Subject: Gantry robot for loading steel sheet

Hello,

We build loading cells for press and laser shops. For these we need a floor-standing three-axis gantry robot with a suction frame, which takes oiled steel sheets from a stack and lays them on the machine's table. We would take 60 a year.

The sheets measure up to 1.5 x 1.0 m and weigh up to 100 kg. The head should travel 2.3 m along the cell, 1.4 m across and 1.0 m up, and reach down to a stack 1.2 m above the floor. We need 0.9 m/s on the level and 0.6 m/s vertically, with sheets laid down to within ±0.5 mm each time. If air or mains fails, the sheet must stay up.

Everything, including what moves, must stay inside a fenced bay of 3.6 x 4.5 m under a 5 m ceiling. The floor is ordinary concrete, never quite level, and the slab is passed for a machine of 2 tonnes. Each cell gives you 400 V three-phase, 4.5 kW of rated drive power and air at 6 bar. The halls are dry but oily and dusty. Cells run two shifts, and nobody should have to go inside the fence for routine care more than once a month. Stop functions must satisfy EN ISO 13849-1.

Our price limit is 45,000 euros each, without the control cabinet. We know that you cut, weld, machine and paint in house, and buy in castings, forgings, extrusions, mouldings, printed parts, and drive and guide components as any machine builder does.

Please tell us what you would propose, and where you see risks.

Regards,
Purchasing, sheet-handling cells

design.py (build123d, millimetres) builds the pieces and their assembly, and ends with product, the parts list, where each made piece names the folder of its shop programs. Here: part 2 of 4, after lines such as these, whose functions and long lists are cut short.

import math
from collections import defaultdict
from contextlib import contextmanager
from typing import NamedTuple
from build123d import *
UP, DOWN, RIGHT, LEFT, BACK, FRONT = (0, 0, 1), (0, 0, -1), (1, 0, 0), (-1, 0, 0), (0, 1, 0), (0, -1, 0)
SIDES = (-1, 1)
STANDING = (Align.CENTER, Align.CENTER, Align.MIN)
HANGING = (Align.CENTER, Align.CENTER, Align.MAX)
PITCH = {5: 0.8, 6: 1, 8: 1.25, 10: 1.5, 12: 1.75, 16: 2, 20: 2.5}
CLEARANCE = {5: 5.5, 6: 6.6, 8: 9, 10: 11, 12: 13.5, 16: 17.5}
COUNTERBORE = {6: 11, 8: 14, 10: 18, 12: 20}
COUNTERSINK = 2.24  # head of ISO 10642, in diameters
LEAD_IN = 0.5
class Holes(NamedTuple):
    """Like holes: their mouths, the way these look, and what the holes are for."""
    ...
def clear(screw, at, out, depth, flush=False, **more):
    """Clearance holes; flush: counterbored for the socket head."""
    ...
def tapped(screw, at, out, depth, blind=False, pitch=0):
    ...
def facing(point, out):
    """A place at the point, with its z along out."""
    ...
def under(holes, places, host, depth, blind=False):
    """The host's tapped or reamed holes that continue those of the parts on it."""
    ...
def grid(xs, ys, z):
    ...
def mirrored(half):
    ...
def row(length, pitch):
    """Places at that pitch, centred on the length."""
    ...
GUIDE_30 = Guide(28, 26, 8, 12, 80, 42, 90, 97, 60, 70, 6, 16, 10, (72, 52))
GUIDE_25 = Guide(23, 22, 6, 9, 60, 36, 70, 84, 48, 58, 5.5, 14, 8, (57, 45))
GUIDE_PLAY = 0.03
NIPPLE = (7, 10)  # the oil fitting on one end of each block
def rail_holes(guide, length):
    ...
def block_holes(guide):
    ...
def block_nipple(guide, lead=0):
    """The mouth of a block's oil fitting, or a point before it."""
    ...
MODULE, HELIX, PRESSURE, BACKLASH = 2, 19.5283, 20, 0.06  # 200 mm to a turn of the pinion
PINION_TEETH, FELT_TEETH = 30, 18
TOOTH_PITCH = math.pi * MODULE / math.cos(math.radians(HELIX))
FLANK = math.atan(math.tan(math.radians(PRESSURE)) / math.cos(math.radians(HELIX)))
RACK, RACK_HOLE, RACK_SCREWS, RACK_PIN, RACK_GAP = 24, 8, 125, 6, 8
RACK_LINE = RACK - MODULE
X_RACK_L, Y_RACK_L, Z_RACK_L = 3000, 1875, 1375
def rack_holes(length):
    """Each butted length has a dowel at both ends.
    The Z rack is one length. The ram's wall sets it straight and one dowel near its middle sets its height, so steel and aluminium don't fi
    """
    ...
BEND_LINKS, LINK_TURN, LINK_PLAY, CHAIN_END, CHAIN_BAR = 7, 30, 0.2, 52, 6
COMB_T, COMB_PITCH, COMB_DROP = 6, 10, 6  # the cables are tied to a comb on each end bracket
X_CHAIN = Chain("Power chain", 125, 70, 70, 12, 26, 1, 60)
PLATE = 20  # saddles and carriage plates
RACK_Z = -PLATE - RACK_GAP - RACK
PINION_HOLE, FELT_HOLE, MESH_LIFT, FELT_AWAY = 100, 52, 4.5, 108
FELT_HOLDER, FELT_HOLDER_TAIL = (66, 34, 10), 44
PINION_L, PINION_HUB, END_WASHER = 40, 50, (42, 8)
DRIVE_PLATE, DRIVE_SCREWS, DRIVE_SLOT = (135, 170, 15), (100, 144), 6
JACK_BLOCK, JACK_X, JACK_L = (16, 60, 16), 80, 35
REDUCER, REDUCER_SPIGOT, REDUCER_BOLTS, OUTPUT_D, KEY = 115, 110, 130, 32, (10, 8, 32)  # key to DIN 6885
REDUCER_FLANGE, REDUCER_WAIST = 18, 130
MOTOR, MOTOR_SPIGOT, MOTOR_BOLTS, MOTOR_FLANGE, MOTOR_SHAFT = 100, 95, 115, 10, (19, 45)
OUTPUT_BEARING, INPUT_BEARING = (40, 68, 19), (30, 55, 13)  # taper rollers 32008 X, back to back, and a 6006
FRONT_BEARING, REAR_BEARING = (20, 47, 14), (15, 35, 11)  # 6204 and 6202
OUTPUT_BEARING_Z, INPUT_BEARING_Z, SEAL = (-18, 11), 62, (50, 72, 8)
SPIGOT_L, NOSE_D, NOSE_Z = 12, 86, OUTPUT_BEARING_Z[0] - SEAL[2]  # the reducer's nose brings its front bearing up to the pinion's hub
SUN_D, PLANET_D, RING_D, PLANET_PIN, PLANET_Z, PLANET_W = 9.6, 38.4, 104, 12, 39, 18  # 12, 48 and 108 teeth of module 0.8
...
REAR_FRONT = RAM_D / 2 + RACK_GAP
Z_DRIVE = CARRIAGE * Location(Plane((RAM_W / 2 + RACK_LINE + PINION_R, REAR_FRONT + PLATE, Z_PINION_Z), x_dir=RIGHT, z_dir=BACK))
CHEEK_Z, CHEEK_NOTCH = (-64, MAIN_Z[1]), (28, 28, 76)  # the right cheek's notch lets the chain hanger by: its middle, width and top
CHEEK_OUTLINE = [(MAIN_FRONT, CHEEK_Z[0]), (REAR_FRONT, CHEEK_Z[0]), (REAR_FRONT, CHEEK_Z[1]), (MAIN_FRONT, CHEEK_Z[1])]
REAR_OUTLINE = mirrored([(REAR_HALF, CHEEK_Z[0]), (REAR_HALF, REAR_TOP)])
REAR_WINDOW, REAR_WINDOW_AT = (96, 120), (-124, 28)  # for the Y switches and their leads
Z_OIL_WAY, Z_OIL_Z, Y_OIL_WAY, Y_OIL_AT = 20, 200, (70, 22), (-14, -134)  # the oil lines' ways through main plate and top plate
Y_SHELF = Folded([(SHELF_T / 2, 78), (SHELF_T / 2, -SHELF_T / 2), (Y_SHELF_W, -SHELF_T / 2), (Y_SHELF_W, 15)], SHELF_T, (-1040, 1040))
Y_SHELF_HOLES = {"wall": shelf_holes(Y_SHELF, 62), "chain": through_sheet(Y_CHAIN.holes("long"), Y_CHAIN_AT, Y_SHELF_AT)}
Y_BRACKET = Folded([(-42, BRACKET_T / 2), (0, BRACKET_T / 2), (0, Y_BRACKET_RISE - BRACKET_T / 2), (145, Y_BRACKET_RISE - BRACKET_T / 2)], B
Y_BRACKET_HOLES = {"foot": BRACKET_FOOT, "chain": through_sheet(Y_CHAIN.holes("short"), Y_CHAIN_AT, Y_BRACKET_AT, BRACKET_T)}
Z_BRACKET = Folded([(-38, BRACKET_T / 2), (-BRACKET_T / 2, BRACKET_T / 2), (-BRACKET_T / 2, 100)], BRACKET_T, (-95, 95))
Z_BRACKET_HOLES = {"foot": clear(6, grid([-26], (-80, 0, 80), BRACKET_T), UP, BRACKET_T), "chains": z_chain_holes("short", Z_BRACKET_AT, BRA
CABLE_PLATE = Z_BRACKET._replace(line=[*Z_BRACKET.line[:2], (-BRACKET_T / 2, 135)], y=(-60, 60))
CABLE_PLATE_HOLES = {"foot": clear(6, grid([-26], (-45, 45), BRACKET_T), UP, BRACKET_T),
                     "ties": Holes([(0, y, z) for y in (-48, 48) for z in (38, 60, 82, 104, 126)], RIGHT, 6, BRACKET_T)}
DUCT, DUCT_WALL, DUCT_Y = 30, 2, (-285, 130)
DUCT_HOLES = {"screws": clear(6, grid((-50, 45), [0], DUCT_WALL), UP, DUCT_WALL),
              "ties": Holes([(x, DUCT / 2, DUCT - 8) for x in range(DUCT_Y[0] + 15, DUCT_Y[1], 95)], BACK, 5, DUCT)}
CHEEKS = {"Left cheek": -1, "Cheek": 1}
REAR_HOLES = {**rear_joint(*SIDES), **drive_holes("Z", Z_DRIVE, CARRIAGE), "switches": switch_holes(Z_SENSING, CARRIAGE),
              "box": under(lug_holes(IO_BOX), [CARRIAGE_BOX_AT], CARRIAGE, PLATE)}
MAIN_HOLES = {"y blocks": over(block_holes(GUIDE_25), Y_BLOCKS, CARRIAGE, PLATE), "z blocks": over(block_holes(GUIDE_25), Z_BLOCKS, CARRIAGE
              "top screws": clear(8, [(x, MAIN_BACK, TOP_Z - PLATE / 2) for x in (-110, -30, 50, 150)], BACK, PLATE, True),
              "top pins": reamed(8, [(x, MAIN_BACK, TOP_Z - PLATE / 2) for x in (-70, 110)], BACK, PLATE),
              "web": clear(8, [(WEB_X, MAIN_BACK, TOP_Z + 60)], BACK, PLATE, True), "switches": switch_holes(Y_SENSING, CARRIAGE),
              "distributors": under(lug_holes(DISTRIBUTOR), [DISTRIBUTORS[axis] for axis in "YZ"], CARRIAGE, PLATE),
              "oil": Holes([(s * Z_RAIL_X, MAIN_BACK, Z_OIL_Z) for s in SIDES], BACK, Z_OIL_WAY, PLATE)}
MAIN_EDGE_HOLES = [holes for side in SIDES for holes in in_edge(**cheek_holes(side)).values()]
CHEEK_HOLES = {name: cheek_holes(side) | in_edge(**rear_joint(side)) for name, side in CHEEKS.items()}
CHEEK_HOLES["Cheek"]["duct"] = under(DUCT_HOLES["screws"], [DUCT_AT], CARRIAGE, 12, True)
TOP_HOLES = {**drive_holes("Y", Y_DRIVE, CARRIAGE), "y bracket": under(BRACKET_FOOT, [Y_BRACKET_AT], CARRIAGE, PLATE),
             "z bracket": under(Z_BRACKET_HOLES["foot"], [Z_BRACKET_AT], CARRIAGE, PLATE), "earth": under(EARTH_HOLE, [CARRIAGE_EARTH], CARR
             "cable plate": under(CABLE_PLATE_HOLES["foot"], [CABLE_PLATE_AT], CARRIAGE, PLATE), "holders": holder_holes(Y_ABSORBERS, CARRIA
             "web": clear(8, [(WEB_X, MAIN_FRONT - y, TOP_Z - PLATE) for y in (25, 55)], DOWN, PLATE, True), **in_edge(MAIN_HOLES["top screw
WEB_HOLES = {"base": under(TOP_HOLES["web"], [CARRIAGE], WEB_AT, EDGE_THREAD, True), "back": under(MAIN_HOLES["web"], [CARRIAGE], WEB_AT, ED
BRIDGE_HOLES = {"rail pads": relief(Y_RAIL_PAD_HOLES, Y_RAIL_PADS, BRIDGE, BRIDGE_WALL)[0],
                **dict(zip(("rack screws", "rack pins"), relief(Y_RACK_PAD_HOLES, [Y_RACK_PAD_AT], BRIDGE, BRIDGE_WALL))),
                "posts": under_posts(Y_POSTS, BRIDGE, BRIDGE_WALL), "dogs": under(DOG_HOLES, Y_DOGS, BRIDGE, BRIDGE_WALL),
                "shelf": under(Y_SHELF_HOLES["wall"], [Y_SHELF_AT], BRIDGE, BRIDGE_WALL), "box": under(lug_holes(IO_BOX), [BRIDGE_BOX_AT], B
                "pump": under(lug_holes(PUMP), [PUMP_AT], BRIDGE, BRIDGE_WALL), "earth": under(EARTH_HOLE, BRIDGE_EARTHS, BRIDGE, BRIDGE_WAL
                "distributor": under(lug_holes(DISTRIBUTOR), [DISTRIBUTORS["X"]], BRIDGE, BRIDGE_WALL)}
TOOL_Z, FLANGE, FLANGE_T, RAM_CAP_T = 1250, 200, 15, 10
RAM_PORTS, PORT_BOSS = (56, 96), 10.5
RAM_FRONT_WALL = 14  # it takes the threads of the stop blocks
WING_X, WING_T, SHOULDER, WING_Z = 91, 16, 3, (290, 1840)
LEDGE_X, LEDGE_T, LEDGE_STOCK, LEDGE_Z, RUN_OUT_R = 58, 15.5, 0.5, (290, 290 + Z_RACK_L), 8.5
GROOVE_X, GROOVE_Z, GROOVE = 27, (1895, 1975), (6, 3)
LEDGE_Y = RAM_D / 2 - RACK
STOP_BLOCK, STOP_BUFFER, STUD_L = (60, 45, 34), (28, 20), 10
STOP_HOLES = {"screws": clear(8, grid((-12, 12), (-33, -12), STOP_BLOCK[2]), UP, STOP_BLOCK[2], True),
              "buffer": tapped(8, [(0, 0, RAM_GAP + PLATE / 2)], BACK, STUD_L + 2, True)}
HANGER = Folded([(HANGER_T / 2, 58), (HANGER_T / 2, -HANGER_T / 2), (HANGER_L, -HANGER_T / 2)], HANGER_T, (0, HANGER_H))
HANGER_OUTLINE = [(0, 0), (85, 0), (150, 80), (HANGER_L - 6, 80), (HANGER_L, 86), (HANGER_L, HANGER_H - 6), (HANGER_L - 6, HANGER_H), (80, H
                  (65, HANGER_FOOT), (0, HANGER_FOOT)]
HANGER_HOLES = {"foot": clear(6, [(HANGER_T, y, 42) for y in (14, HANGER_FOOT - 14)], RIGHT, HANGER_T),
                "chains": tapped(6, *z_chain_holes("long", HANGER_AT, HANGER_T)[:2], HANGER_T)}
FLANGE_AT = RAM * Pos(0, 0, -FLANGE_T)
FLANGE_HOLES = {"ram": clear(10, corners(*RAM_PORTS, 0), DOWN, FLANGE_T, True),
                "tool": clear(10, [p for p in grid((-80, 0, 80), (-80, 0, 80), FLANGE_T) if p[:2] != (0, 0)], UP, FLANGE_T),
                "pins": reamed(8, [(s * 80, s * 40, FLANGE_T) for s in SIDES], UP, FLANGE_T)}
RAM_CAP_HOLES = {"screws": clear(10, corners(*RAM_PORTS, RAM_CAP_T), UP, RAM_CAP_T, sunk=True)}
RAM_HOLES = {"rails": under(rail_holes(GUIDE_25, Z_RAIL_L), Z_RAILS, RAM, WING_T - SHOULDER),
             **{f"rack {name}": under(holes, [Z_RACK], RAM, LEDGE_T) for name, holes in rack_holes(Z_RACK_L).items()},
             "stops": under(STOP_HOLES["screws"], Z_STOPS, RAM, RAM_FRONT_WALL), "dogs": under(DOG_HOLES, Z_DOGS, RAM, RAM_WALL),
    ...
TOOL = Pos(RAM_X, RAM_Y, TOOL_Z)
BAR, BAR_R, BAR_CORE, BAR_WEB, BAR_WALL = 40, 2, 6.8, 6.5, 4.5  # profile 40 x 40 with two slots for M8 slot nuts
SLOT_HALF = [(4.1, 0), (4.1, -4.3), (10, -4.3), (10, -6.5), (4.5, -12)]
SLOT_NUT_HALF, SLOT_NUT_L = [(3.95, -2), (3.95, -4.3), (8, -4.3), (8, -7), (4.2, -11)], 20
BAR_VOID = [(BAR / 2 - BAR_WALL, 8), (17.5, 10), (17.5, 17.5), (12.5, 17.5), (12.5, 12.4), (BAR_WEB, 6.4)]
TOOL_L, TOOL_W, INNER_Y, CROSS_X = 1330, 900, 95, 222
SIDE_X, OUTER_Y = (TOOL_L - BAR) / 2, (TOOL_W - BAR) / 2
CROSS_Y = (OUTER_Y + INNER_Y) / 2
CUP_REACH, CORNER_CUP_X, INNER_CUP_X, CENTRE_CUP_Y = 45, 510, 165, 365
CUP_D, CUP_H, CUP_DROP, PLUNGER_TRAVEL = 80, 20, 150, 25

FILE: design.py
CUP_THREAD, CUP_STUD, FLOW_VALVE = 10, 8, (17, 20)  # a flow valve between cup and stem shuts off a cup that is open to the air
STEM_END = CUP_H + FLOW_VALVE[1] - CUP_DROP
BUSH_D, BUSH_Z, BUSH_BORE, STEM_D, ELBOW, AIRWAY = 16, (-52, 18), 13, 8, (15, 22), 5
SPRING_Z = (-40, 10)
HOSE_Z = BUSH_Z[1] + 14
TOOL_SHEET, CUP_BRACKET, STRAP, MANIFOLD = 5, (56, 30), (BAR, 110), (40, 40, 26)
MANIFOLD_PORTS, MANIFOLD_PORT_Z = (-12, 0, 12), 16


def bar_holes(length, joints=(), ends=True):
    """Holes across a bar, in which a screw's head bears on the wall next to the other bar; and threads in its core."""
    across = {"joints": clear(8, [(BAR / 2, y, -BAR / 2) for y in joints], RIGHT, BAR, seat=BAR - BAR_WALL)} if joints else {}
    return across | {name: tapped(8, [(0, way[1] * length / 2, -BAR / 2)], way, 22) for name, way in (("front", FRONT), ("back", BACK)) if ends}


BAR_L = {"Side bar": TOOL_W, "Long bar": TOOL_L - 2 * BAR, "Cross bar": OUTER_Y - INNER_Y - BAR, "Centre bar": OUTER_Y - INNER_Y - BAR, "Middle bar": 2 * INNER_Y - BAR}
BAR_HOLES = {"Side bar": bar_holes(TOOL_W, (-OUTER_Y, -INNER_Y, INNER_Y, OUTER_Y), False), "Long bar": bar_holes(BAR_L["Long bar"], (-CROSS_X, 0, CROSS_X)),
             "Cross bar": bar_holes(BAR_L["Cross bar"]), "Middle bar": {},
             "Centre bar": bar_holes(BAR_L["Centre bar"]) | {"plunger": Holes([(0, CENTRE_CUP_Y - CROSS_Y, 0)], UP, BUSH_D + 0.5, BAR)}}
CUP_BRACKET_HOLES = {"screws": clear(8, grid((-16, 16), [0], TOOL_SHEET), UP, TOOL_SHEET), "plunger": Holes([(0, CUP_REACH, TOOL_SHEET)], UP, BUSH_D + 0.5, TOOL_SHEET)}
STRAP_HOLES = {"screws": clear(8, grid([0], (-BAR, 0, BAR), TOOL_SHEET), UP, TOOL_SHEET)}
MANIFOLD_HOLES = clear(8, grid([0], (-29, 29), TOOL_SHEET), UP, TOOL_SHEET)
TOOL_PLATE_HOLES = {"bars": clear(8, grid((-45, 45), (-INNER_Y, INNER_Y), FLANGE_T), UP, FLANGE_T, seat=9.5),
                    **{name: under(FLANGE_HOLES[name], [FLANGE_AT], TOOL, FLANGE_T) for name in ("tool", "pins")}}

# ================================================================ features


def drill(table):
    """Cuts the holes into the part that is being built."""
    for holes in table.values() if isinstance(table, dict) else table:
        with Locations(*[facing(p, holes.out) for p in holes.at]):
            r = holes.d / 2
            Cylinder(r, holes.depth, align=HANGING, mode=Mode.SUBTRACT)
            if holes.blind:
                Cylinder(r - (holes.pitch or 0.2) / 2, holes.drilled, align=HANGING, mode=Mode.SUBTRACT)
            if holes.seat:
                Cylinder(COUNTERBORE[holes.screw] / 2, holes.seat, align=HANGING, mode=Mode.SUBTRACT)
            if holes.sunk or holes.kind in ("reamed", "bored"):
                mouth = COUNTERSINK * holes.screw / 2 if holes.sunk else r + LEAD_IN
                Cone(r, mouth, mouth - r, align=HANGING, mode=Mode.SUBTRACT)


def outline(points, radius=PLATE_R, plane=Plane.XY):
    with BuildSketch(plane) as sketch:
        Polygon(*points, align=None)
        if radius:
            fillet(sketch.vertices(), radius)
    return sketch.sketch


def turned(points, plane=Plane.XZ):
    """Half a section, as (radius, height), for a revolve about z."""
    return outline(points, 0, plane)


def stepped(bottom, *steps):
    """Half the section of a shaft or a room, from its bottom and each step's (diameter, top)."""
    heights = [bottom, *(top for _, top in steps)]
    return turned([(0, bottom), *((d / 2, z) for (d, top), low in zip(steps, heights) for z in (low, top)), (0, heights[-1])])


def hexagon(across_flats, z=0):
    with BuildSketch(Plane.XY.offset(z)) as sketch:
        RegularPolygon(across_flats / 2, 6, major_radius=False)
    return sketch.sketch


def tube_section(width, height, wall, radius, plane):
    with BuildSketch(plane) as sketch:
        RectangleRounded(width, height, radius)
        RectangleRounded(width - 2 * wall, height - 2 * wall, radius - wall, mode=Mode.SUBTRACT)
    return sketch.sketch


def gusset_outline(reach, height, toe, tip):
    return outline([(0, 0), (reach, 0), (reach, toe), (tip, height), (0, height)], 0)


def folded_section(sheet):
    """The section at the sheet's first y."""
    with BuildSketch(Plane.XZ.offset(-sheet.y[0])) as sketch:
        with BuildLine():
            FilletPolyline(*sheet.line, radius=sheet.radius + sheet.t / 2)
        trace(line_width=sheet.t)
    return sketch.sketch


# ================================================================ made pieces: frame


def make_floor_pad():
    """Its origin is under the anchor."""
    with BuildPart() as part:
        with BuildSketch():
            with Locations([(FLOOR_PAD_EDGE - FLOOR_PAD / 2,) * 2]):
                RectangleRounded(FLOOR_PAD, FLOOR_PAD, PLATE_R)
            Circle(ANCHOR_HOLE / 2, mode=Mode.SUBTRACT)
        extrude(amount=FLOOR_PAD_T)
    return part.part


def make_foot_plate():
    with BuildPart() as part:
        with BuildSketch():
            RectangleRounded(*FOOT[:2], PLATE_R)
            RectangleRounded(*COLUMN_WINDOW, 30, mode=Mode.SUBTRACT)
        extrude(amount=FOOT[2])
        drill(FOOT_HOLES)
    return part.part


def make_column_tube():
    with BuildPart() as part:
        extrude(tube_section(COLUMN, COLUMN, TUBE_WALL, TUBE_R, Plane.XY), COLUMN_TUBE_L)
    return part.part


def make_cap_plate():
    with BuildPart() as part:
        with BuildSketch():
            RectangleRounded(*CAP[:2], PLATE_R)
            RectangleRounded(*COLUMN_WINDOW, 30, mode=Mode.SUBTRACT)
        extrude(amount=CAP[2])
        drill(CAP_HOLES)
    return part.part


def make_gusset(name):
    with BuildPart() as part:
        extrude(gusset_outline(*GUSSETS[name]), GUSSET_T / 2, both=True)
    return part.part


def make_seat_plate():
    with BuildPart() as part:
        with BuildSketch():
            RectangleRounded(*CAP[:2], PLATE_R)
            RectangleRounded(*SEAT_WINDOW, 30, mode=Mode.SUBTRACT)
        extrude(amount=SEAT_T)
        drill(SEAT_HOLES)
    return part.part


def runway_tube(holes):
    with BuildPart() as part:
        extrude(tube_section(RUNWAY_W, RUNWAY_H, TUBE_WALL, TUBE_R, Plane.XZ.shift_origin((0, 0, RUNWAY_H / 2))), RUNWAY_TUBE_L / 2, both=True)
        drill(holes)
    return part.part


def make_idle_runway_tube():
    return runway_tube(IDLE_RUNWAY_HOLES)


def make_driven_runway_tube():
    return runway_tube(DRIVEN_RUNWAY_HOLES)


def make_runway_end_cap():
    with BuildPart() as part:
        with BuildSketch():
            RectangleRounded(RUNWAY_W, RUNWAY_H, TUBE_R)
            Circle(END_CAP_HOLE / 2, mode=Mode.SUBTRACT)
        extrude(amount=END_CAP_T)
    return part.part


def pad(size, length, holes):
    with BuildPart() as part:
        Box(size[0], length, size[1], align=HANGING)
        drill(holes)
    return part.part


def rail_pad(size, guide, length, holes):
    """A flat with a shoulder toward -x."""
    with BuildPart() as part:
        Box(size[0], length, size[1], align=HANGING)
        with Locations((-size[0] / 2, 0, 0)):
            Box((size[0] - guide.rail_w) / 2, length, RAIL_SHOULDER, align=(Align.MIN, Align.CENTER, Align.MIN))
        drill(holes)
    return part.part


def make_x_rail_pad():
    return rail_pad(X_RAIL_PAD, GUIDE_30, X_PAD_L, X_RAIL_PAD_HOLES)


def make_x_rack_pad():
    return pad(X_RACK_PAD, X_RACK_L, X_RACK_PAD_HOLES)


def make_y_rail_pad():
    return rail_pad(Y_RAIL_PAD, GUIDE_25, Y_PAD_L, Y_RAIL_PAD_HOLES)


def make_y_rack_pad():
    return pad(Y_RACK_PAD, Y_RACK_L, Y_RACK_PAD_HOLES)


def make_stop_pad():
    return pad(STOP_PAD[::2], STOP_PAD[1], STOP_PAD_HOLES)


def make_stop_post(name="Stop post"):
    height = POST_HEIGHTS[name]
    with BuildPart() as part:
        revolve(stepped(0, (POST_NECK, height - POST_HEAD), (POST_D, height)), Axis.Z)
        chamfer(part.edges().filter_by(GeomType.CIRCLE).sort_by(Axis.Z)[-1], POST_CHAMFER)
        drill([POST_HOLES[name]])
    return part.part


def make_dog():
    with BuildPart() as part:
        with BuildSketch():
            RectangleRounded(*DOG[:2], 2)
        extrude(amount=DOG[2])
        drill([DOG_HOLES])
    return part.part


def folded(sheet, holes):
    with BuildPart() as part:
        extrude(folded_section(sheet), sheet.y[1] - sheet.y[0], dir=BACK)
        drill(holes)
    return part.part


def make_x_shelf():
    return folded(X_SHELF, X_SHELF_HOLES)


def make_rear_shelf():
    return folded(REAR_SHELF, REAR_SHELF_HOLES)


# ================================================================ made pieces: bridge


def pinion_openings(axis, drive):
    """Cuts the openings through which the pinion and the felt pinion are lifted out."""
    for at, d in ((drive, PINION_HOLE), (drive * DRIVES[axis].felt, FELT_HOLE)):
        with Locations(at):
            Hole(d / 2)


def make_idle_saddle():
    with BuildPart() as part:
        extrude(outline(IDLE_SADDLE_OUTLINE), PLATE, dir=UP)
        drill(IDLE_SADDLE_HOLES)
    return part.part


def make_driven_saddle():
    with BuildPart() as part:
        extrude(outline(DRIVEN_SADDLE_OUTLINE), PLATE, dir=UP)
        pinion_openings("X", DRIVEN_SADDLE.inverse() * X_DRIVE)
        drill(DRIVEN_SADDLE_HOLES)
    return part.part


def make_bridge_tube():
    with BuildPart() as part:
        extrude(tube_section(BRIDGE_W, BRIDGE_H, BRIDGE_WALL, BRIDGE_R, Plane.YZ), BRIDGE_TUBE_L / 2, both=True)
        drill(BRIDGE_HOLES)
    return part.part


def make_idle_foot():
    with BuildPart() as part:
        extrude(outline(IDLE_FOOT_OUTLINE), BRIDGE_FOOT_T, dir=UP)
        drill(IDLE_FOOT_HOLES)
    return part.part


def make_driven_foot():
    with BuildPart() as part:
        extrude(outline(DRIVEN_FOOT_OUTLINE), BRIDGE_FOOT_T, dir=UP)
        drill(DRIVEN_FOOT_HOLES)
    return part.part


def make_rib():
    with BuildPart() as part:
        extrude(gusset_outline(*RIB), RIB_T / 2, both=True)
    return part.part


def make_doubler():
    with BuildPart() as part:
        with BuildSketch():
            Rectangle(*DOUBLER[:2], align=(Align.CENTER, Align.MIN))
            with Locations(*PLUG_WELDS):
                Circle(DOUBLER[2] / 2, mode=Mode.SUBTRACT)
        extrude(amount=DOUBLER[2])
    return part.part


def make_end_frame():
    with BuildPart() as part:
        with BuildSketch():
            RectangleRounded(BRIDGE_W, BRIDGE_H, BRIDGE_R)
            RectangleRounded(*END_WINDOW, 20, mode=Mode.SUBTRACT)
        extrude(amount=END_FRAME_T)
        drill(END_FRAME_HOLES)
    return part.part


def make_end_cover():
    with BuildPart() as part:
        with BuildSketch():
            RectangleRounded(BRIDGE_W, BRIDGE_H, BRIDGE_R)
        extrude(amount=END_COVER_T)
        drill(END_COVER_HOLES)
    return part.part


def make_drive_plate():
    with BuildPart() as part:
        with BuildSketch():
            RectangleRounded(*DRIVE_PLATE[:2], PLATE_R)
            with GridLocations(*DRIVE_SCREWS, 2, 2):
                SlotCenterToCenter(DRIVE_SLOT, DRIVE_SLOTS.d, mode=Mode.SUBTRACT)
        extrude(amount=DRIVE_PLATE[2])
        drill(DRIVE_PLATE_HOLES)
    return part.part


def make_jack_block():
    with BuildPart() as part:
        Box(*JACK_BLOCK, align=STANDING)
        drill(JACK_HOLES)
    return part.part


def make_absorber_holder():
    with BuildPart() as part:
        Box(HOLDER, HOLDER, HOLDER_L, align=HANGING)
        drill(HOLDER_HOLES)
    return part.part


def make_felt_holder():
    with BuildPart() as part:
        with BuildSketch(), Locations((FELT_HOLDER[0] / 2 - FELT_HOLDER_TAIL, 0)):
            RectangleRounded(*FELT_HOLDER[:2], PLATE_R)
        extrude(amount=FELT_HOLDER[2])
        drill(FELT_HOLDER_HOLES)
    return part.part

def make_pinion_guard():
    """A wall round both pinions, open toward the rack, with a flange for its screws."""
    (rack_side, side), (front, back), wall = GUARD_X, GUARD_Y, GUARD_WALL
    under_plate = Plane.XY.offset(-PLATE)
    box_to = lambda x, grown: [(rack_side - 2 * wall, front - grown), (x, front - grown), (x, back + grown), (rack_side - 2 * wall, back + grown)]
    with BuildPart() as part:
        extrude(outline(box_to(side + wall, wall), 2 * wall, under_plate), GUARD_H, dir=DOWN)
        extrude(outline(box_to(side + wall + GUARD_FLANGE[0], wall), 2 * wall, under_plate), GUARD_FLANGE[1], dir=DOWN)
        extrude(outline(box_to(side, 0), wall, under_plate), GUARD_H, dir=DOWN, mode=Mode.SUBTRACT)
        split(bisect_by=Plane.YZ.offset(rack_side))
        drill([GUARD_HOLES])
    return part.part


def make_end_washer():
    bore, mouth = CLEARANCE[12] / 2, COUNTERSINK * 12 / 2
    with BuildPart() as part:
        revolve(turned([(bore, 0), (END_WASHER[0] / 2, 0), (END_WASHER[0] / 2, END_WASHER[1] - LEAD_IN), (END_WASHER[0] / 2 - LEAD_IN, END_WASHER[1]),
                        (mouth, END_WASHER[1]), (bore, END_WASHER[1] - mouth + bore)]), Axis.Z)
    return part.part


def make_x_chain_bracket():
    return folded(X_BRACKET, X_BRACKET_HOLES)


def make_y_shelf():
    return folded(Y_SHELF, Y_SHELF_HOLES)


# ================================================================ made pieces: carriage


def make_main_plate():
    with BuildPart() as part:
        extrude(outline(MAIN_OUTLINE, plane=Plane.XZ.offset(-MAIN_FRONT)), PLATE, dir=BACK)
        drill(MAIN_HOLES)
        drill(MAIN_EDGE_HOLES)
    return part.part


def make_top_plate():
    with BuildPart() as part:
        extrude(outline(TOP_OUTLINE, plane=Plane.XY.offset(TOP_Z)), PLATE, dir=DOWN)
        pinion_openings("Y", CARRIAGE.inverse() * Y_DRIVE)
        with BuildSketch(Plane.XY.offset(TOP_Z)), Locations(Y_OIL_AT):
            SlotOverall(*Y_OIL_WAY)
        extrude(amount=-PLATE, mode=Mode.SUBTRACT)
        drill(TOP_HOLES)
    return part.part


def make_web():
    with BuildPart() as part:
        extrude(gusset_outline(*WEB), WEB_T / 2, both=True)
        drill(WEB_HOLES)
    return part.part


def make_cheek(name="Cheek"):
    side, (middle, width, top) = CHEEKS[name], CHEEK_NOTCH
    with BuildPart() as part:
        with BuildSketch(Plane.YZ.offset(side * (MAIN_HALF + PLATE / 2))):
            add(outline(CHEEK_OUTLINE))
            if side > 0:
                with Locations((middle, CHEEK_Z[0])):
                    SlotOverall(2 * (top - CHEEK_Z[0]), width, 90, mode=Mode.SUBTRACT)
        extrude(amount=PLATE / 2, both=True)
        drill(CHEEK_HOLES[name])
    return part.part


def make_rear_plate():
    with BuildPart() as part:
        with BuildSketch(Plane.XZ.offset(-REAR_FRONT)):
            add(outline(REAR_OUTLINE))
            with Locations(REAR_WINDOW_AT):
                RectangleRounded(*REAR_WINDOW, 20, mode=Mode.SUBTRACT)
        extrude(amount=PLATE, dir=BACK)
        pinion_openings("Z", CARRIAGE.inverse() * Z_DRIVE)
        drill(REAR_HOLES)
    return part.part


def make_cable_plate():
    return folded(CABLE_PLATE, CABLE_PLATE_HOLES)


def make_cable_duct():
    """A channel along x, open at the top."""
    with BuildPart() as part:
        with BuildSketch(Plane.YZ.offset(DUCT_Y[0])):
            Rectangle(DUCT, DUCT, align=(Align.CENTER, Align.MIN))
            with Locations((0, DUCT_WALL)):
                Rectangle(DUCT - 2 * DUCT_WALL, DUCT, align=(Align.CENTER, Align.MIN), mode=Mode.SUBTRACT)
        extrude(amount=DUCT_Y[1] - DUCT_Y[0])
        drill(DUCT_HOLES)
    return part.part


def make_y_chain_bracket():
    return folded(Y_BRACKET, Y_BRACKET_HOLES)


def make_z_chain_bracket():
    return folded(Z_BRACKET, Z_BRACKET_HOLES)


# ================================================================ made pieces: ram and suction frame


def ram_section():
    """The extrusion: a tube with four screw ports, two wings for the rails and a ledge for the rack."""
    with BuildSketch() as sketch:
        RectangleRounded(RAM_W, RAM_D, 2)
        with Locations((0, (RAM_FRONT_WALL - RAM_WALL) / 2)):
            Rectangle(RAM_W - 2 * RAM_WALL, RAM_D - RAM_WALL - RAM_FRONT_WALL, mode=Mode.SUBTRACT)
        with GridLocations(*RAM_PORTS, 2, 2):
            Circle(PORT_BOSS)
            Circle((10 - PITCH[10]) / 2, mode=Mode.SUBTRACT)
        with Locations(*[(s * (RAM_W / 2 + WING_X) / 2, Z_SEAT - SHOULDER + WING_T / 2) for s in SIDES]):
            Rectangle(WING_X - RAM_W / 2, WING_T)
        with Locations((RAM_W / 2, LEDGE_Y - LEDGE_T)):
            Rectangle(LEDGE_X - RAM_W / 2, LEDGE_T + LEDGE_STOCK, align=(Align.MIN, Align.MIN))
    return sketch.sketch


def make_ram():
    with BuildPart() as part:
        extrude(ram_section(), RAM_L)
        for sides, y, (low, high) in ((SIDES, Z_SEAT - SHOULDER, WING_Z), ((1,), LEDGE_Y - LEDGE_T, LEDGE_Z)):
            with BuildSketch(Plane.XZ.offset(-y)):  # wings and ledge are milled away beyond rails and rack
                with Locations(*[(s * RAM_W, z) for s in sides for z in (low - RAM_L / 2, high + RAM_L / 2)]):
                    RectangleRounded(RAM_W, RAM_L, RUN_OUT_R)
                with Locations(*[(s * 1.5 * RAM_W, z) for s in sides for z in (low - RAM_L / 2, high + RAM_L / 2)]):
                    Rectangle(RAM_W, RAM_L)
            extrude(amount=-WING_T, mode=Mode.SUBTRACT)
        with Locations(*[(s * (Z_RAIL_X - GUIDE_25.rail_w / 2 + RAM_W / 2), Z_SEAT - SHOULDER / 2, 0) for s in SIDES]):
            Box(RAM_W, SHOULDER, RAM_L, align=STANDING, mode=Mode.SUBTRACT)
        with Locations((RAM_W, LEDGE_Y + LEDGE_STOCK / 2, 0)):
            Box(RAM_W, LEDGE_STOCK, RAM_L, align=STANDING, mode=Mode.SUBTRACT)
        with BuildSketch(Plane.XZ.offset(RAM_D / 2)):
            with Locations(*[(s * GROOVE_X, sum(GROOVE_Z) / 2) for s in SIDES]):
                SlotCenterToCenter(GROOVE_Z[1] - GROOVE_Z[0], GROOVE[0], 90)
        extrude(amount=-GROOVE[1], mode=Mode.SUBTRACT)
        drill(RAM_HOLES)
    return part.part


def make_ram_cap():
    with BuildPart() as part:
        with BuildSketch():
            RectangleRounded(RAM_W, RAM_D, 2)
        extrude(amount=RAM_CAP_T)
        drill(RAM_CAP_HOLES)
    return part.part


def make_ram_flange():
    with BuildPart() as part:
        with BuildSketch():
            RectangleRounded(FLANGE, FLANGE, 10)
        extrude(amount=FLANGE_T)
        drill(FLANGE_HOLES)
    return part.part


def make_stop_block():
    with BuildPart() as part:
        Box(*STOP_BLOCK, align=(Align.CENTER, Align.MAX, Align.MIN))
        drill(STOP_HOLES)
    return part.part


def make_chain_hanger():
    with BuildPart() as part:
        extrude(folded_section(HANGER), HANGER.y[1], dir=BACK)
        extrude(outline(HANGER_OUTLINE, 0), RAM_D, both=True, mode=Mode.INTERSECT)
        drill(HANGER_HOLES)
    return part.part


def make_tool_plate():
    with BuildPart() as part:
        with BuildSketch():
            RectangleRounded(FLANGE, 2 * INNER_Y + BAR, 10)
            RectangleRounded(110, 110, 20, mode=Mode.SUBTRACT)
        extrude(amount=FLANGE_T)
        drill(TOOL_PLATE_HOLES)
    return part.part


def bar_section():
    slot = [(x, y + BAR / 2) for x, y in mirrored(SLOT_HALF)]
    void = BAR_VOID + [(x, -y) for x, y in reversed(BAR_VOID)]
    with BuildSketch(Plane.XZ.shift_origin((0, 0, -BAR / 2))) as sketch:
        RectangleRounded(BAR, BAR, BAR_R)
        Circle(BAR_CORE / 2, mode=Mode.SUBTRACT)
        with PolarLocations(0, 2):
            Polygon(*slot, align=None, mode=Mode.SUBTRACT)
            Polygon(*void, align=None, mode=Mode.SUBTRACT)
    return sketch.sketch


def make_bar(name):
    with BuildPart() as part:
        extrude(bar_section(), BAR_L[name] / 2, both=True)
        drill(BAR_HOLES[name])
    return part.part


def make_cup_bracket():
    (width, base), nose = CUP_BRACKET, 16
    with BuildPart() as part:
        extrude(outline(mirrored([(width / 2, -base / 2), (width / 2, base / 2), (nose, CUP_REACH + nose)])), TOOL_SHEET, dir=UP)
        drill(CUP_BRACKET_HOLES)
    return part.part


def make_strap():
    with BuildPart() as part:
        with BuildSketch():
            RectangleRounded(*STRAP, PLATE_R)
        extrude(amount=TOOL_SHEET)
        drill(STRAP_HOLES)
    return part.part


# ================================================================ bought pieces: guides, gearing, chains


def rail_section(guide, play, plane):
    half, top = guide.rail_w / 2 + play, guide.rail_h + play
    waist = half - 0.15 * guide.rail_w
    return outline(mirrored([(half - 1, 0), (half, 1), (half, 0.25 * top), (waist, 0.38 * top), (waist, 0.55 * top - 2 * play), (half, 0.68 * top - 2 * play),
                             (half, top - 1.5), (half - 1.5, top)]), 0, plane)


def make_rail(guide, length):
    with BuildPart() as part:
        extrude(rail_section(guide, 0, Plane.XZ), length / 2, both=True)
        drill([rail_holes(guide, length)])
    return part.part


def make_guide_block(guide):
    with BuildPart() as part:
        with Locations((0, 0, guide.gap)):
            Box(guide.body_w, guide.block_l, guide.height - guide.gap - 1, align=STANDING)
        with Locations((0, 0, guide.height)):
            Box(guide.block_w, guide.body_l + 2, guide.flange, align=HANGING)
        extrude(rail_section(guide, GUIDE_PLAY, Plane.XZ), guide.block_l, both=True, mode=Mode.SUBTRACT)
        ports([block_nipple(guide)], BACK, *NIPPLE)
        drill([block_holes(guide)])
    return part.part


def make_rack(length):
    """It runs along y with its teeth toward +x; a gap lies at y = 0 on its underside."""
    slope, root, count, lean = math.tan(FLANK), RACK_LINE - 1.25 * MODULE, round(length / 2 / TOOTH_PITCH) + 3, math.radians(HELIX)
    half_gap = lambda x: TOOTH_PITCH / 4 + BACKLASH / 2 + (x - RACK_LINE) * slope
    gaps = [(x, k * TOOTH_PITCH + s * half_gap(x)) for k in range(-count, count + 1) for s, x in ((-1, RACK + 0.2), (-1, root), (1, root), (1, RACK + 0.2))]
    with BuildPart() as part:
        Box(RACK, length, RACK, align=(Align.MIN, Align.CENTER, Align.MIN))
        drill(rack_holes(length))
        comb = Face(Wire.make_polygon([(2 * RACK, gaps[0][1]), *gaps, (2 * RACK, gaps[-1][1])]))
        add(Solid.extrude(comb, (0, RACK * math.tan(lean), RACK)), mode=Mode.SUBTRACT, clean=False)
    return part.part


def helical_gear(teeth):
    """Involute teeth as wide as the rack; one points to -x on the underside."""
    r = teeth * TOOTH_PITCH / math.tau
    base, tip, root = r * math.cos(FLANK), r + MODULE, r - 1.25 * MODULE
    involute = lambda angle: math.tan(angle) - angle
    half = lambda radius: math.pi / 2 / teeth + involute(FLANK) - involute(math.acos(min(base / radius, 1)))
    radii = [max(base, root + 0.2) + (tip - max(base, root + 0.2)) * k / 4 for k in range(5)]
    with BuildSketch() as sketch:
        with BuildLine():
            for k in range(teeth):
                at = lambda radius, s, k=k: Vector(-radius, 0).rotate(Axis.Z, math.degrees(k * math.tau / teeth + s * half(radius)))
                for s in SIDES:
                    Spline(*[at(radius, s) for radius in radii])
                Line(at(tip, -1), at(tip, 1))
                Polyline(at(radii[0], 1), at(root, 1), at(root, -1, k + 1), at(radii[0], -1, k + 1))
        make_face()
    return Solid.extrude_linear_with_rotation(sketch.sketch.face(), (0, 0, 0), (0, 0, RACK), -math.degrees(RACK * math.tan(math.radians(HELIX)) / r))


def make_pinion():
    with BuildPart() as part:
        add(helical_gear(PINION_TEETH))
        Cylinder(PINION_HUB / 2, PINION_L, align=STANDING)
        Cylinder(OUTPUT_D / 2, PINION_L, align=STANDING, mode=Mode.SUBTRACT)
        Box(OUTPUT_D / 2 + 3.3, KEY[0], PINION_L, align=(Align.MIN, Align.CENTER, Align.MIN), mode=Mode.SUBTRACT)
    return part.part


def make_key():
    with BuildPart() as part:
        with BuildSketch(Plane.YZ.offset(OUTPUT_D / 2 - 5)):
            SlotOverall(KEY[2], KEY[0], 90)
        extrude(amount=KEY[1])
    return part.part


FELT_AXLE_D, FELT_NIPPLE = 12, FELT_HOLDER[2] + 14


def make_felt_pinion():
    with BuildPart() as part:
        add(helical_gear(FELT_TEETH))
        Cylinder(FELT_AXLE_D / 2 + 0.05, RACK, align=STANDING, mode=Mode.SUBTRACT)
    return part.part


def make_felt_axle():
    """Hollow: the oil comes in at the nipple and leaves under the felt."""
    with BuildPart() as part:
        revolve(stepped(RACK_Z - 4, (20, RACK_Z - 0.2), (FELT_AXLE_D, RACK_Z + RACK + 0.2), (16, 0), (10, FELT_HOLDER[2]), (8, FELT_NIPPLE)), Axis.Z)
        extrude(hexagon(17), -6)
        with Locations((0, 0, RACK_Z + RACK / 2)):
            Cylinder(1.25, FELT_NIPPLE - RACK_Z, align=STANDING, mode=Mode.SUBTRACT)
            Cylinder(1, FELT_AXLE_D, rotation=(90, 0, 0), mode=Mode.SUBTRACT)
    return part.part


def chain_sides(chain, outer, plate, pins):
    """Adds two side plates: inner ones carry the pins, outer ones have the eyes. The stops between them are left out."""
    t, pin = (chain.wall - LINK_PLAY) / 2, chain.height / 6
    for s in SIDES:
        face = Plane.XZ.offset(s * (chain.width / 2 - (0 if outer else t + LINK_PLAY)))
        with BuildSketch(face) as side:
            add(plate)
            if outer:
                with Locations(*pins):
                    Circle(pin + LINK_PLAY / 4, mode=Mode.SUBTRACT)
        extrude(side.sketch, -s * t)
        if not outer:
            with BuildSketch(face) as studs:
                with Locations(*pins):
                    Circle(pin)
            extrude(studs.sketch, s * (t - 1))


def between_sides(chain, outer):
    return chain.width - (chain.wall - LINK_PLAY if outer else 2 * chain.wall)


def make_chain_link(chain, outer):
    with BuildSketch() as plate:
        RectangleRounded(chain.pitch + chain.height - 2, chain.height, chain.height / 2 - 1)
    with BuildPart() as part:
        with Locations(*[(0, 0, s * (chain.height - CHAIN_BAR) / 2) for s in SIDES]):  # crossbars
            Box(0.6 * chain.pitch, between_sides(chain, False) - outer * 2 * LINK_PLAY, CHAIN_BAR)
            Box(0.35 * chain.pitch, between_sides(chain, outer), CHAIN_BAR)
        chain_sides(chain, outer, plate.sketch, [(s * chain.pitch / 2, 0) for s in SIDES])
    return part.part


def make_chain_end(chain, outer):
    half = chain.height / 2
    with BuildSketch() as plate:
        Circle(half - 1)
        Polygon((0, -half), (CHAIN_END, -half), (CHAIN_END, 0), (CHAIN_END - 20, half), (0, half), align=None)
    with BuildPart() as part:
        with Locations((CHAIN_END, 0, -half)):
            Box(30, between_sides(chain, outer), CHAIN_BAR, align=(Align.MAX, Align.CENTER, Align.MIN))
            Box(COMB_T, between_sides(chain, outer), half - COMB_DROP, align=(Align.MAX, Align.CENTER, Align.MIN))
        with Locations(*grid([CHAIN_END], row(between_sides(chain, False) - COMB_PITCH, COMB_PITCH), -COMB_DROP)):
            Box(2 * COMB_T, 3, COMB_PITCH, align=HANGING, mode=Mode.SUBTRACT)
        chain_sides(chain, outer, plate.sketch, [(0, 0)])
        drill([chain.end_holes])
    return part.part


# ================================================================ bought pieces: reducers and motors
# Both have their origin on the mounting face, with the shaft toward -z. The teeth inside a reducer are left out


def make_ring(bore, outer, width):
    """A bearing, a planet, a washer or a spring."""
    with BuildPart() as part:
        Cylinder(outer / 2, width, align=STANDING)
        Cylinder(bore / 2, width, align=STANDING, mode=Mode.SUBTRACT)
    return part.part


def make_bearing(size):
    return make_ring(size[0] + RUNNING, *size[1:])


def make_seal():
    """A shaft seal to DIN 3760, with its lip drawn as it is before the shaft widens it."""
    (shaft, outer), width = (d / 2 for d in SEAL[:2]), SEAL[2]
    with BuildPart() as part:
        revolve(turned([(shaft + 1, 0), (outer, 0), (outer, width), (outer - 2, width), (outer - 2, 1.5), (shaft + 2.2, 1.5), (shaft + 1.6, width - 1),
                        (shaft + 0.2, width - 1), (shaft - 0.75, width - 2)]), Axis.Z)
    return part.part


def make_planet():
    return make_ring(PLANET_PIN + RUNNING, PLANET_D - 0.2, PLANET_W)


def make_ring_gear():
    return make_ring(SUN_D + 2 * PLANET_D + 0.2, RING_D, PLANET_W + 2)


def adapter_holes(drive):
    return under(MOTOR_HOLES, [drive.input], Pos(), 18)


BEVEL_BEARING_Z = -BEVEL_NECK + BEVEL_R + 30  # from the motor's flange


def make_reducer_housing(drive):
    ring_top, bearing_top = PLANET_Z + PLANET_W + 1, INPUT_BEARING_Z + INPUT_BEARING[2]
    spigot, (front, rear), (_, cup, width) = REDUCER_SPIGOT / 2 - 0.015, OUTPUT_BEARING_Z, OUTPUT_BEARING
    with BuildPart() as part:
        with BuildSketch():
            Rectangle(REDUCER, REDUCER)
            chamfer(vertices(), 4)
        extrude(amount=drive.reducer_l)
        with Locations((0, 0, ring_top + 2)):  # the seam between gear case and adapter
            Box(2 * REDUCER, 2 * REDUCER, 1, mode=Mode.SUBTRACT)
            Box(REDUCER - 6, REDUCER - 6, 1)
        with BuildSketch(Plane.XY.offset(REDUCER_FLANGE)):  # the gear case's corners are cut back between flange and adapter
            Rectangle(REDUCER, REDUCER)
            Circle(REDUCER_WAIST / 2, mode=Mode.SUBTRACT)
        extrude(amount=ring_top + 2 - REDUCER_FLANGE, mode=Mode.SUBTRACT)
        with BuildSketch(Plane.XZ.offset(REDUCER / 2), Plane.YZ.offset(REDUCER / 2)):  # the seams of the oil plugs
            with Locations((0, ring_top + 20)):
                Circle(7)
                Circle(6, mode=Mode.SUBTRACT)
        extrude(amount=-1, mode=Mode.SUBTRACT)
        revolve(turned([(0, 0), (spigot, 0), (spigot, 1 - SPIGOT_L), (spigot - 1, -SPIGOT_L), (NOSE_D / 2, -SPIGOT_L), (NOSE_D / 2, NOSE_Z + 1), (NOSE_D / 2 - 1, NOSE_Z),
                        (0, NOSE_Z)]), Axis.Z)
        if drive.lifts:
            with Locations(drive.input):
                Cylinder(38, BEVEL_NECK - REDUCER / 2, align=HANGING)
                Box(MOTOR, MOTOR, 22, align=HANGING)
        revolve(stepped(NOSE_Z, (SEAL[1], front), (cup, front + width), (cup - 8, rear), (cup, rear + width), (72, PLANET_Z - 1), (RING_D, ring_top),
                        (46, INPUT_BEARING_Z), (INPUT_BEARING[1], bearing_top), (46, bearing_top + 5), (76, drive.reducer_l - 12)), Axis.Z, mode=Mode.SUBTRACT)
        with Locations(drive.input):
            Cylinder(MOTOR_SPIGOT / 2, 4, align=HANGING, mode=Mode.SUBTRACT)
            Cylinder(23, BEVEL_NECK - BEVEL_R if drive.lifts else 12, align=HANGING, mode=Mode.SUBTRACT)
            if drive.lifts:
                with Locations((0, 0, BEVEL_BEARING_Z)):
                    Cylinder(INPUT_BEARING[1] / 2, INPUT_BEARING[2], align=STANDING, mode=Mode.SUBTRACT)
        drill([REDUCER_HOLES, adapter_holes(drive)])
    return part.part


PLANETS = [Rot(0, 0, 120 * k) * Pos((SUN_D + PLANET_D) / 2, 0, PLANET_Z) for k in range(3)]
KEY_Z = (SHOULDER_Z + SHAFT_END_Z) / 2


def make_carrier():
    """The planet carrier, in one piece with the output shaft. The ring nut that preloads the bearings, and runs in the seal, is drawn as part of it."""
    (front, rear), (journal, _, width) = OUTPUT_BEARING_Z, OUTPUT_BEARING
    with BuildPart() as part:
        revolve(stepped(SHAFT_END_Z, (OUTPUT_D - 0.01, SHOULDER_Z), (SEAL[0], front - 0.05), (journal, rear + width + 0.05), (SEAL[0], PLANET_Z - 8), (68, PLANET_Z)), Axis.Z)
        chamfer(part.edges().sort_by(Axis.Z)[0], 1)
        with Locations(*PLANETS):
            Cylinder(PLANET_PIN / 2, PLANET_W, align=STANDING)
        with BuildSketch(Plane.YZ.offset(OUTPUT_D / 2 - 5)):
            with Locations((0, KEY_Z)):
                SlotOverall(KEY[2], KEY[0], 90)
        extrude(amount=KEY[1], mode=Mode.SUBTRACT)
        drill([OUTPUT_HOLE])
    return part.part


def motor_socket():
    """Cuts the keyed bore for the motor's shaft, down from the place that is current."""
    Cylinder(MOTOR_SHAFT[0] / 2 + 0.005, MOTOR_SHAFT[1] + 1, align=HANGING, mode=Mode.SUBTRACT)
    Box(MOTOR_SHAFT[0] / 2 + 2.8, 6, MOTOR_SHAFT[1] + 1, align=(Align.MIN, Align.CENTER, Align.MAX), mode=Mode.SUBTRACT)


def make_sun(drive):
    """The sun with the hub for the motor's shaft, or with the bevel wheel."""
    bearing_top, wheel_z = INPUT_BEARING_Z + INPUT_BEARING[2], BEVEL_Z - BEVEL_R / BEVEL_RATIO
    with BuildPart() as part:
        revolve(stepped(PLANET_Z + 0.5, (SUN_D - 0.2, INPUT_BEARING_Z - 3), (36, INPUT_BEARING_Z - 0.05), (INPUT_BEARING[0], bearing_top + 0.05),
                        (40, wheel_z if drive.lifts else drive.reducer_l - 6)), Axis.Z)
        if drive.lifts:
            revolve(turned([(0, wheel_z - 6), (BEVEL_R - 0.3, wheel_z - 6), (BEVEL_R - 0.3, wheel_z), (0.7 * BEVEL_R - 0.3, BEVEL_Z - 0.7 * BEVEL_R / BEVEL_RATIO),
                            (0, BEVEL_Z - 0.7 * BEVEL_R / BEVEL_RATIO)]), Axis.Z)
        else:
            with Locations(drive.input):
                motor_socket()
    return part.part


def make_bevel_pinion():
    """With the hub for the motor's shaft; its origin is on the motor's flange."""
    heel, r = BEVEL_R - BEVEL_NECK, BEVEL_R / BEVEL_RATIO
    with BuildPart() as part:
        revolve(stepped(heel, (36, BEVEL_BEARING_Z - 0.05), (INPUT_BEARING[0], BEVEL_BEARING_Z + INPUT_BEARING[2] + 0.05), (40, -6)), Axis.Z)
        revolve(turned([(0, heel), (r - 0.2, heel), (0.7 * r - 0.2, 0.7 * BEVEL_R - BEVEL_NECK), (0, 0.7 * BEVEL_R - BEVEL_NECK)]), Axis.Z)
        motor_socket()
    return part.part


FRONT_BEARING_Z, STACK_Z = 3, 20


def make_motor_housing(drive):
    with BuildPart() as part:
        with BuildSketch():
            RectangleRounded(MOTOR, MOTOR, 5)
        extrude(amount=drive.motor_l)
        with BuildSketch(Plane.XY.offset(MOTOR_FLANGE)):  # flutes, through which the key reaches the screws
            with PolarLocations(MOTOR_BOLTS / 2 + 10, 4, 45):
                SlotCenterToCenter(20, 17)
        extrude(amount=drive.motor_l, mode=Mode.SUBTRACT)
        with BuildSketch(*[plane.offset(s * MOTOR / 2) for plane in (Plane.XZ, Plane.YZ) for s in SIDES]):  # a sunk panel in each side
            with Locations((0, (STACK_Z + drive.stack_end) / 2 + 3)):
                RectangleRounded(MOTOR / 2 - 6, drive.stack_end - STACK_Z + 6, 3)
        extrude(amount=1.5, both=True, mode=Mode.SUBTRACT)
        with Locations((0, 0, drive.stack_end + 14)):  # the seam of the encoder's cover
            Box(2 * MOTOR, 2 * MOTOR, 1, mode=Mode.SUBTRACT)
            Cylinder(MOTOR / 2 - 2, 1)
        Cylinder(MOTOR_SPIGOT / 2 - 0.015, 3, align=HANGING)
        for x, y, z in (POWER_PLUG, ENCODER_PLUG):  # keyed angle plugs
            with Locations((0, y, drive.motor_l)):
                Cylinder(z, 1.8 * z, align=STANDING)
            with Locations(facing((x, y, drive.motor_l + z), RIGHT)):
                Cylinder(0.75 * z, x, align=HANGING)
        revolve(stepped(-3, (26, FRONT_BEARING_Z), (FRONT_BEARING[1], FRONT_BEARING_Z + FRONT_BEARING[2]), (40, STACK_Z), (STATOR[0], drive.stack_end),
                        (REAR_BEARING[1], drive.stack_end + REAR_BEARING[2]), (28, drive.stack_end + 16), (82, drive.motor_l - 4)), Axis.Z, mode=Mode.SUBTRACT)
        drill([MOTOR_HOLES])
    return part.part


def make_stator(drive):
    """The laminated stack with its winding heads."""
    length, head = drive.stack_end - STACK_Z, 12
    with BuildPart() as part:
        with Locations((0, 0, head)):
            Cylinder(STATOR[0] / 2, length - 2 * head, align=STANDING)
        with Locations((0, 0, 2)):
            Cylinder(STATOR[0] / 2 - 5, length - 4, align=STANDING)
        Cylinder(STATOR[1] / 2, length, align=STANDING, mode=Mode.SUBTRACT)
    return part.part


def make_rotor(drive):
    """The shaft with its magnets and its key."""
    with BuildPart() as part:
        revolve(stepped(-MOTOR_SHAFT[1], (MOTOR_SHAFT[0], -3), (FRONT_BEARING[0], FRONT_BEARING_Z + FRONT_BEARING[2] + 0.05), (26, STACK_Z + 12),
                        (STATOR[1] - 2 * AIR_GAP, drive.stack_end - 12), (22, drive.stack_end - 0.05), (REAR_BEARING[0], drive.motor_l - 10)), Axis.Z)
        chamfer(part.edges().sort_by(Axis.Z)[0], 1)
        with Locations((0, 0, 3 - MOTOR_SHAFT[1])):
            Box(MOTOR_SHAFT[0] / 2 + 2.5, 6, 32, align=(Align.MIN, Align.CENTER, Align.MIN))
    return part.part


def make_encoder():
    """Its board, with the sensor's case under it."""
    with BuildPart() as part:
        Cylinder(41, 1.6, align=HANGING)
        Cylinder(ENCODER[0] / 2, ENCODER[1], align=HANGING)
        Cylinder(REAR_BEARING[0] / 2 + 0.5, ENCODER[1], align=HANGING, mode=Mode.SUBTRACT)
    return part.part


def make_brake():
    return make_ring(REAR_BEARING[0] + 0.2, 82, BRAKE_L - 2)


# ================================================================ bought pieces: switches, boxes, vacuum


def make_switch():
    """Its face is at z = 0, and looks down."""
    with BuildPart() as part:
        revolve(stepped(0, (SWITCH_D, SWITCH_L), (8, SWITCH_L + SWITCH_TAIL)), Axis.Z)
    return part.part


def ports(points, out, d, length):
    """Sockets that end at the points."""
    with Locations(*[facing(p, out) for p in points]):
        Cylinder(d / 2, length, align=HANGING)


def case(size):
    """A bought box with a lug at each end."""
    with BuildPart() as part:
        with BuildSketch():
            RectangleRounded(*size[:2], 4)
        extrude(amount=size[2])
        Box(24, size[1] + 30, LUG, align=STANDING)
        drill([lug_holes(size)])
    return part.part

def make_io_box():
    with BuildPart() as part:
        add(case(IO_BOX))
        ports(IO_PORTS, UP, 12, 8)
    return part.part


def make_pump():
    with BuildPart() as part:
        add(case(PUMP))
        with Locations((0, -10, LUG + 2)):  # the round reservoir stands on the pump
            Box(2 * PUMP[0], PUMP[1] / 2 + 10, PUMP[2], align=(Align.CENTER, Align.MIN, Align.MIN), mode=Mode.SUBTRACT)
        with Locations(facing((0, PUMP[1] / 2, PUMP[2] / 2 + 2), BACK)):
            Cylinder(28, PUMP[1] / 2 + 10, align=HANGING)
        ports(PUMP_PORTS, UP, 9, 6)
    return part.part


def make_distributor():
    with BuildPart() as part:
        add(case(DISTRIBUTOR))
        ports(DISTRIBUTOR_PORTS, UP, 9, 6)
    return part.part


def make_ejector():
    with BuildPart() as part:
        add(case(EJECTOR))
        with Locations(facing((-8, 15, EJECTOR[2] + 6), BACK)):  # the filter's bowl
            Cylinder(15, 70, align=HANGING)
        ports([EJECTOR_PORTS[name] for name in ("air", "signal", "right")], UP, 14, 8)
        ports([EJECTOR_PORTS["left"]], RIGHT, 14, 8)
    return part.part


EARTH_MOUTH = (EARTH_LUG[2], 0, EARTH_D / 2 + 0.5)


def make_earth_lug():
    width, t, reach = EARTH_LUG
    with BuildPart() as part:
        Cylinder(width / 2, t, align=STANDING)
        Box(reach - 6, EARTH_D, t, align=(Align.MIN, Align.CENTER, Align.MIN))
        ports([EARTH_MOUTH], RIGHT, EARTH_D + 0.6, reach / 2)
        drill([EARTH_HOLE])
    return part.part


def lanes(*cables, gap=1.6):
    """Where (name, diameter) lie side by side across a chain."""
    edge, found = -(sum(d + gap for _, d in cables) - gap) / 2, {}
    for name, d in cables:
        found[name], edge = edge + d / 2, edge + d + gap
    return found


POWER_D, SIGNAL_D, AIR_D, VACUUM_D, LEAD_D = 11, 7, 10, 8, 4
TRUNK = (("Y power", POWER_D), ("Y encoder", SIGNAL_D), ("Z power", POWER_D), ("Z encoder", SIGNAL_D), ("bus", SIGNAL_D), ("earth", EARTH_D), ("tool", SIGNAL_D),
         ("air", AIR_D))
OIL_FEEDS = (("Y oil", LEAD_D), ("Z oil", LEAD_D))
X_LANES = lanes(("X power", POWER_D), ("X encoder", SIGNAL_D), *TRUNK)
Y_LANES = lanes(*TRUNK, *OIL_FEEDS)
GLAND_Y, EARTH_GLAND = -CONNECTOR_BOX[1] / 2 - 2, (-CONNECTOR_BOX[0] / 2 - 10, 0, 45)
SOCKET_PITCH, SOCKET_Z, AIR_INLET_MOUTH = 40, 42, (0, -22, X_CHAIN.height / 2)


def make_connector_box():
    """A cable entry plate toward the chain; toward the runway, glands for the earth that comes in and for the runway's own.

    Outside, an M23 socket for each motor and each encoder, and at the back an M12 socket each for bus and tool.
    """
    width, length, _ = CONNECTOR_BOX
    with BuildPart() as part:
        add(case(CONNECTOR_BOX))
        with Locations((0, GLAND_Y, X_CHAIN.height / 2)):
            Box(108, 2, 24, align=(Align.CENTER, Align.MIN, Align.CENTER))
        ports([(width / 2 + 14, y, SOCKET_Z) for y in row(2 * len(DRIVES) * SOCKET_PITCH, SOCKET_PITCH)], RIGHT, 23, 14)
        ports([(s * SOCKET_PITCH, length / 2 + 12, SOCKET_Z) for s in SIDES], BACK, 12, 12)
        ports([EARTH_GLAND, Vector(EARTH_GLAND) + Vector(0, 2 * SOCKET_PITCH, 0)], LEFT, 12, 10)
    return part.part


def make_air_inlet():
    """A bulkhead elbow: the shop's hose plugs in from below."""
    _, reach, height = AIR_INLET_MOUTH
    with BuildPart() as part:
        revolve(stepped(-18, (AIR_INLET_D, height + AIR_INLET_D / 2 + 1)), Axis.Z)
        extrude(hexagon(19), 6)
        ports([AIR_INLET_MOUTH], FRONT, 15, -reach)
        revolve(stepped(-18, (AIR_D, 0), (AIR_D - 2, height + 4)), Axis.Z, mode=Mode.SUBTRACT)
        with Locations(facing(AIR_INLET_MOUTH, FRONT)):
            Cylinder(AIR_D / 2 - 1.5, -reach, align=HANGING, mode=Mode.SUBTRACT)
    return part.part


def make_absorber_body():
    """Its oil and its orifices are left out."""
    with BuildPart() as part:
        Cylinder(ABSORBER_D / 2, ABSORBER_L, align=HANGING)
        chamfer(part.edges().filter_by(GeomType.CIRCLE), 1)
        revolve(stepped(PISTON_Z[0] - RETURN_SPRING[2], (RETURN_SPRING[1] + 1, PISTON_Z[0] - ABSORBER_STROKE), (PISTON_D + 0.1, PISTON_Z[1]), (ABSORBER_ROD + 0.1, 0)),
                Axis.Z, mode=Mode.SUBTRACT)
    return part.part


def make_absorber_rod():
    with BuildPart() as part:
        revolve(stepped(PISTON_Z[0], (PISTON_D, PISTON_Z[1]), (ABSORBER_ROD, ABSORBER_STROKE)), Axis.Z)
        chamfer(part.edges().sort_by(Axis.Z)[-1], 1)
    return part.part


def make_absorber_nut():
    across_flats, height = ABSORBER_NUT
    with BuildPart() as part:
        extrude(hexagon(across_flats), height)
        Hole(ABSORBER_D / 2)
    return part.part


def make_guard_sleeve():
    with BuildPart() as part:
        revolve(stepped(-GUARD_FLANGE[1], (SLEEVE_D, 0), SLEEVE_COLLAR), Axis.Z)
        drill([SLEEVE_HOLE])
    return part.part


def make_stop_buffer():
    with BuildPart() as part:
        revolve(stepped(-STUD_L, (8, 0), (STOP_BUFFER[0], STOP_BUFFER[1])), Axis.Z)
        fillet(part.edges().sort_by(Axis.Z)[-1], 2)
    return part.part


def make_slot_nut():
    with BuildPart() as part:
        extrude(outline(mirrored(SLOT_NUT_HALF), 0, Plane.XZ), SLOT_NUT_L / 2, both=True)
        with Locations((0, 0, SLOT_NUT_HALF[1][1])):
            Box(2 * BAR_WEB, 10, 5, align=STANDING, mode=Mode.SUBTRACT)
        Hole(4)
    return part.part


def make_bar_cap():
    with BuildPart() as part:
        with BuildSketch():
            RectangleRounded(BAR, BAR, BAR_R)
        extrude(amount=3)
        Cylinder(BAR_CORE / 2 - 0.3, 12, align=HANGING)
        with Locations((0, 0, -4), (0, 0, -9)):  # barbs
            Cone(BAR_CORE / 2 - 0.3, BAR_CORE / 2 + 0.4, 3, align=HANGING)
    return part.part


def make_manifold():
    with BuildPart() as part:
        Box(*MANIFOLD, align=STANDING)
        Box(24, 76, TOOL_SHEET, align=STANDING)
        with Locations((0, 0, MANIFOLD_PORT_Z)):
            Box(12, 32, 10, mode=Mode.SUBTRACT)
            Cylinder(AIRWAY / 2, MANIFOLD[2], align=STANDING, mode=Mode.SUBTRACT)
        with Locations(*[facing((0, y, MANIFOLD_PORT_Z), RIGHT) for y in MANIFOLD_PORTS]):
            Cylinder(AIRWAY / 2, MANIFOLD[0], mode=Mode.SUBTRACT)
        drill([MANIFOLD_HOLES])
    return part.part


def make_plunger_bush():
    with BuildPart() as part:
        revolve(stepped(BUSH_Z[0], (BUSH_D, BUSH_Z[1])), Axis.Z)
        revolve(stepped(BUSH_Z[0], (BUSH_BORE, SPRING_Z[1]), (STEM_D + 0.1, BUSH_Z[1])), Axis.Z, mode=Mode.SUBTRACT)
    return part.part


def make_plunger_stem():
    """Hollow, with the hose's elbow on top; that looks toward +x."""
    with BuildPart() as part:
        revolve(stepped(STEM_END, (ELBOW[0], BUSH_Z[0] - PLUNGER_TRAVEL), (BUSH_BORE - 0.1, SPRING_Z[0]), (STEM_D, BUSH_Z[1]), (ELBOW[0], BUSH_Z[1] + ELBOW[1])), Axis.Z)
        ports([(ELBOW[1], 0, HOSE_Z)], RIGHT, 12, ELBOW[1])
        revolve(stepped(STEM_END, (CUP_THREAD, STEM_END + CUP_STUD + 2), (AIRWAY, HOSE_Z + 3)), Axis.Z, mode=Mode.SUBTRACT)
        with Locations(facing((ELBOW[1], 0, HOSE_Z), RIGHT)):
            Cylinder(AIRWAY / 2 - 0.2, ELBOW[1], align=HANGING, mode=Mode.SUBTRACT)
    return part.part


def make_plunger_spring():
    return make_ring(10, 12, SPRING_Z[1] - SPRING_Z[0])


def make_flow_valve():
    """Its ball and its seat are left out."""
    across_flats, length = FLOW_VALVE
    with BuildPart() as part:
        extrude(hexagon(across_flats), length)
        Cylinder(CUP_THREAD / 2, length + CUP_STUD, align=STANDING)
        revolve(stepped(0, (CUP_THREAD, CUP_STUD + 2), (AIRWAY, length + CUP_STUD)), Axis.Z, mode=Mode.SUBTRACT)
    return part.part


def make_cup():
    """The tread on its underside is left out."""
    r, stud_r, top = CUP_D / 2, CUP_THREAD / 2, CUP_H + CUP_STUD
    with BuildPart() as part:
        revolve(turned([(r - 2, 0), (r, 0), (r, 4), (r - 7, 11), (13, 14), (11, CUP_H), (stud_r, CUP_H), (stud_r, top), (AIRWAY / 2, top), (AIRWAY / 2, 7), (r - 12, 6)]), Axis.Z)
    return part.part


# ================================================================ standard parts

SOCKET = {5: (8.5, 4), 6: (10, 5), 8: (13, 6), 10: (16, 8), 12: (18, 10)}  # head, key
BUTTON = {6: (10.5, 3.3, 4), 8: (14, 4.4, 5)}  # head, height, key
ACROSS_FLATS = {6: 10, 12: 18, 16: 24, 20: 30}
HEX_HEAD, NUT, THIN_NUT = {6: 4, 16: 10}, {6: 5.2, 16: 14.8, 20: 18}, {12: 6, 16: 8}
WASHER = {8: (8.4, 16, 1.6), 16: (17, 30, 3), 20: (21, 37, 3)}
STANDARDS = {"Cap screw": "ISO4762", "Button screw": "ISO7380", "Sunk screw": "ISO10642", "Bolt": "ISO4017", "Nut": "ISO4032", "Thin nut": "ISO4035",
             "Washer": "ISO7089", "Dowel": "ISO2338"}
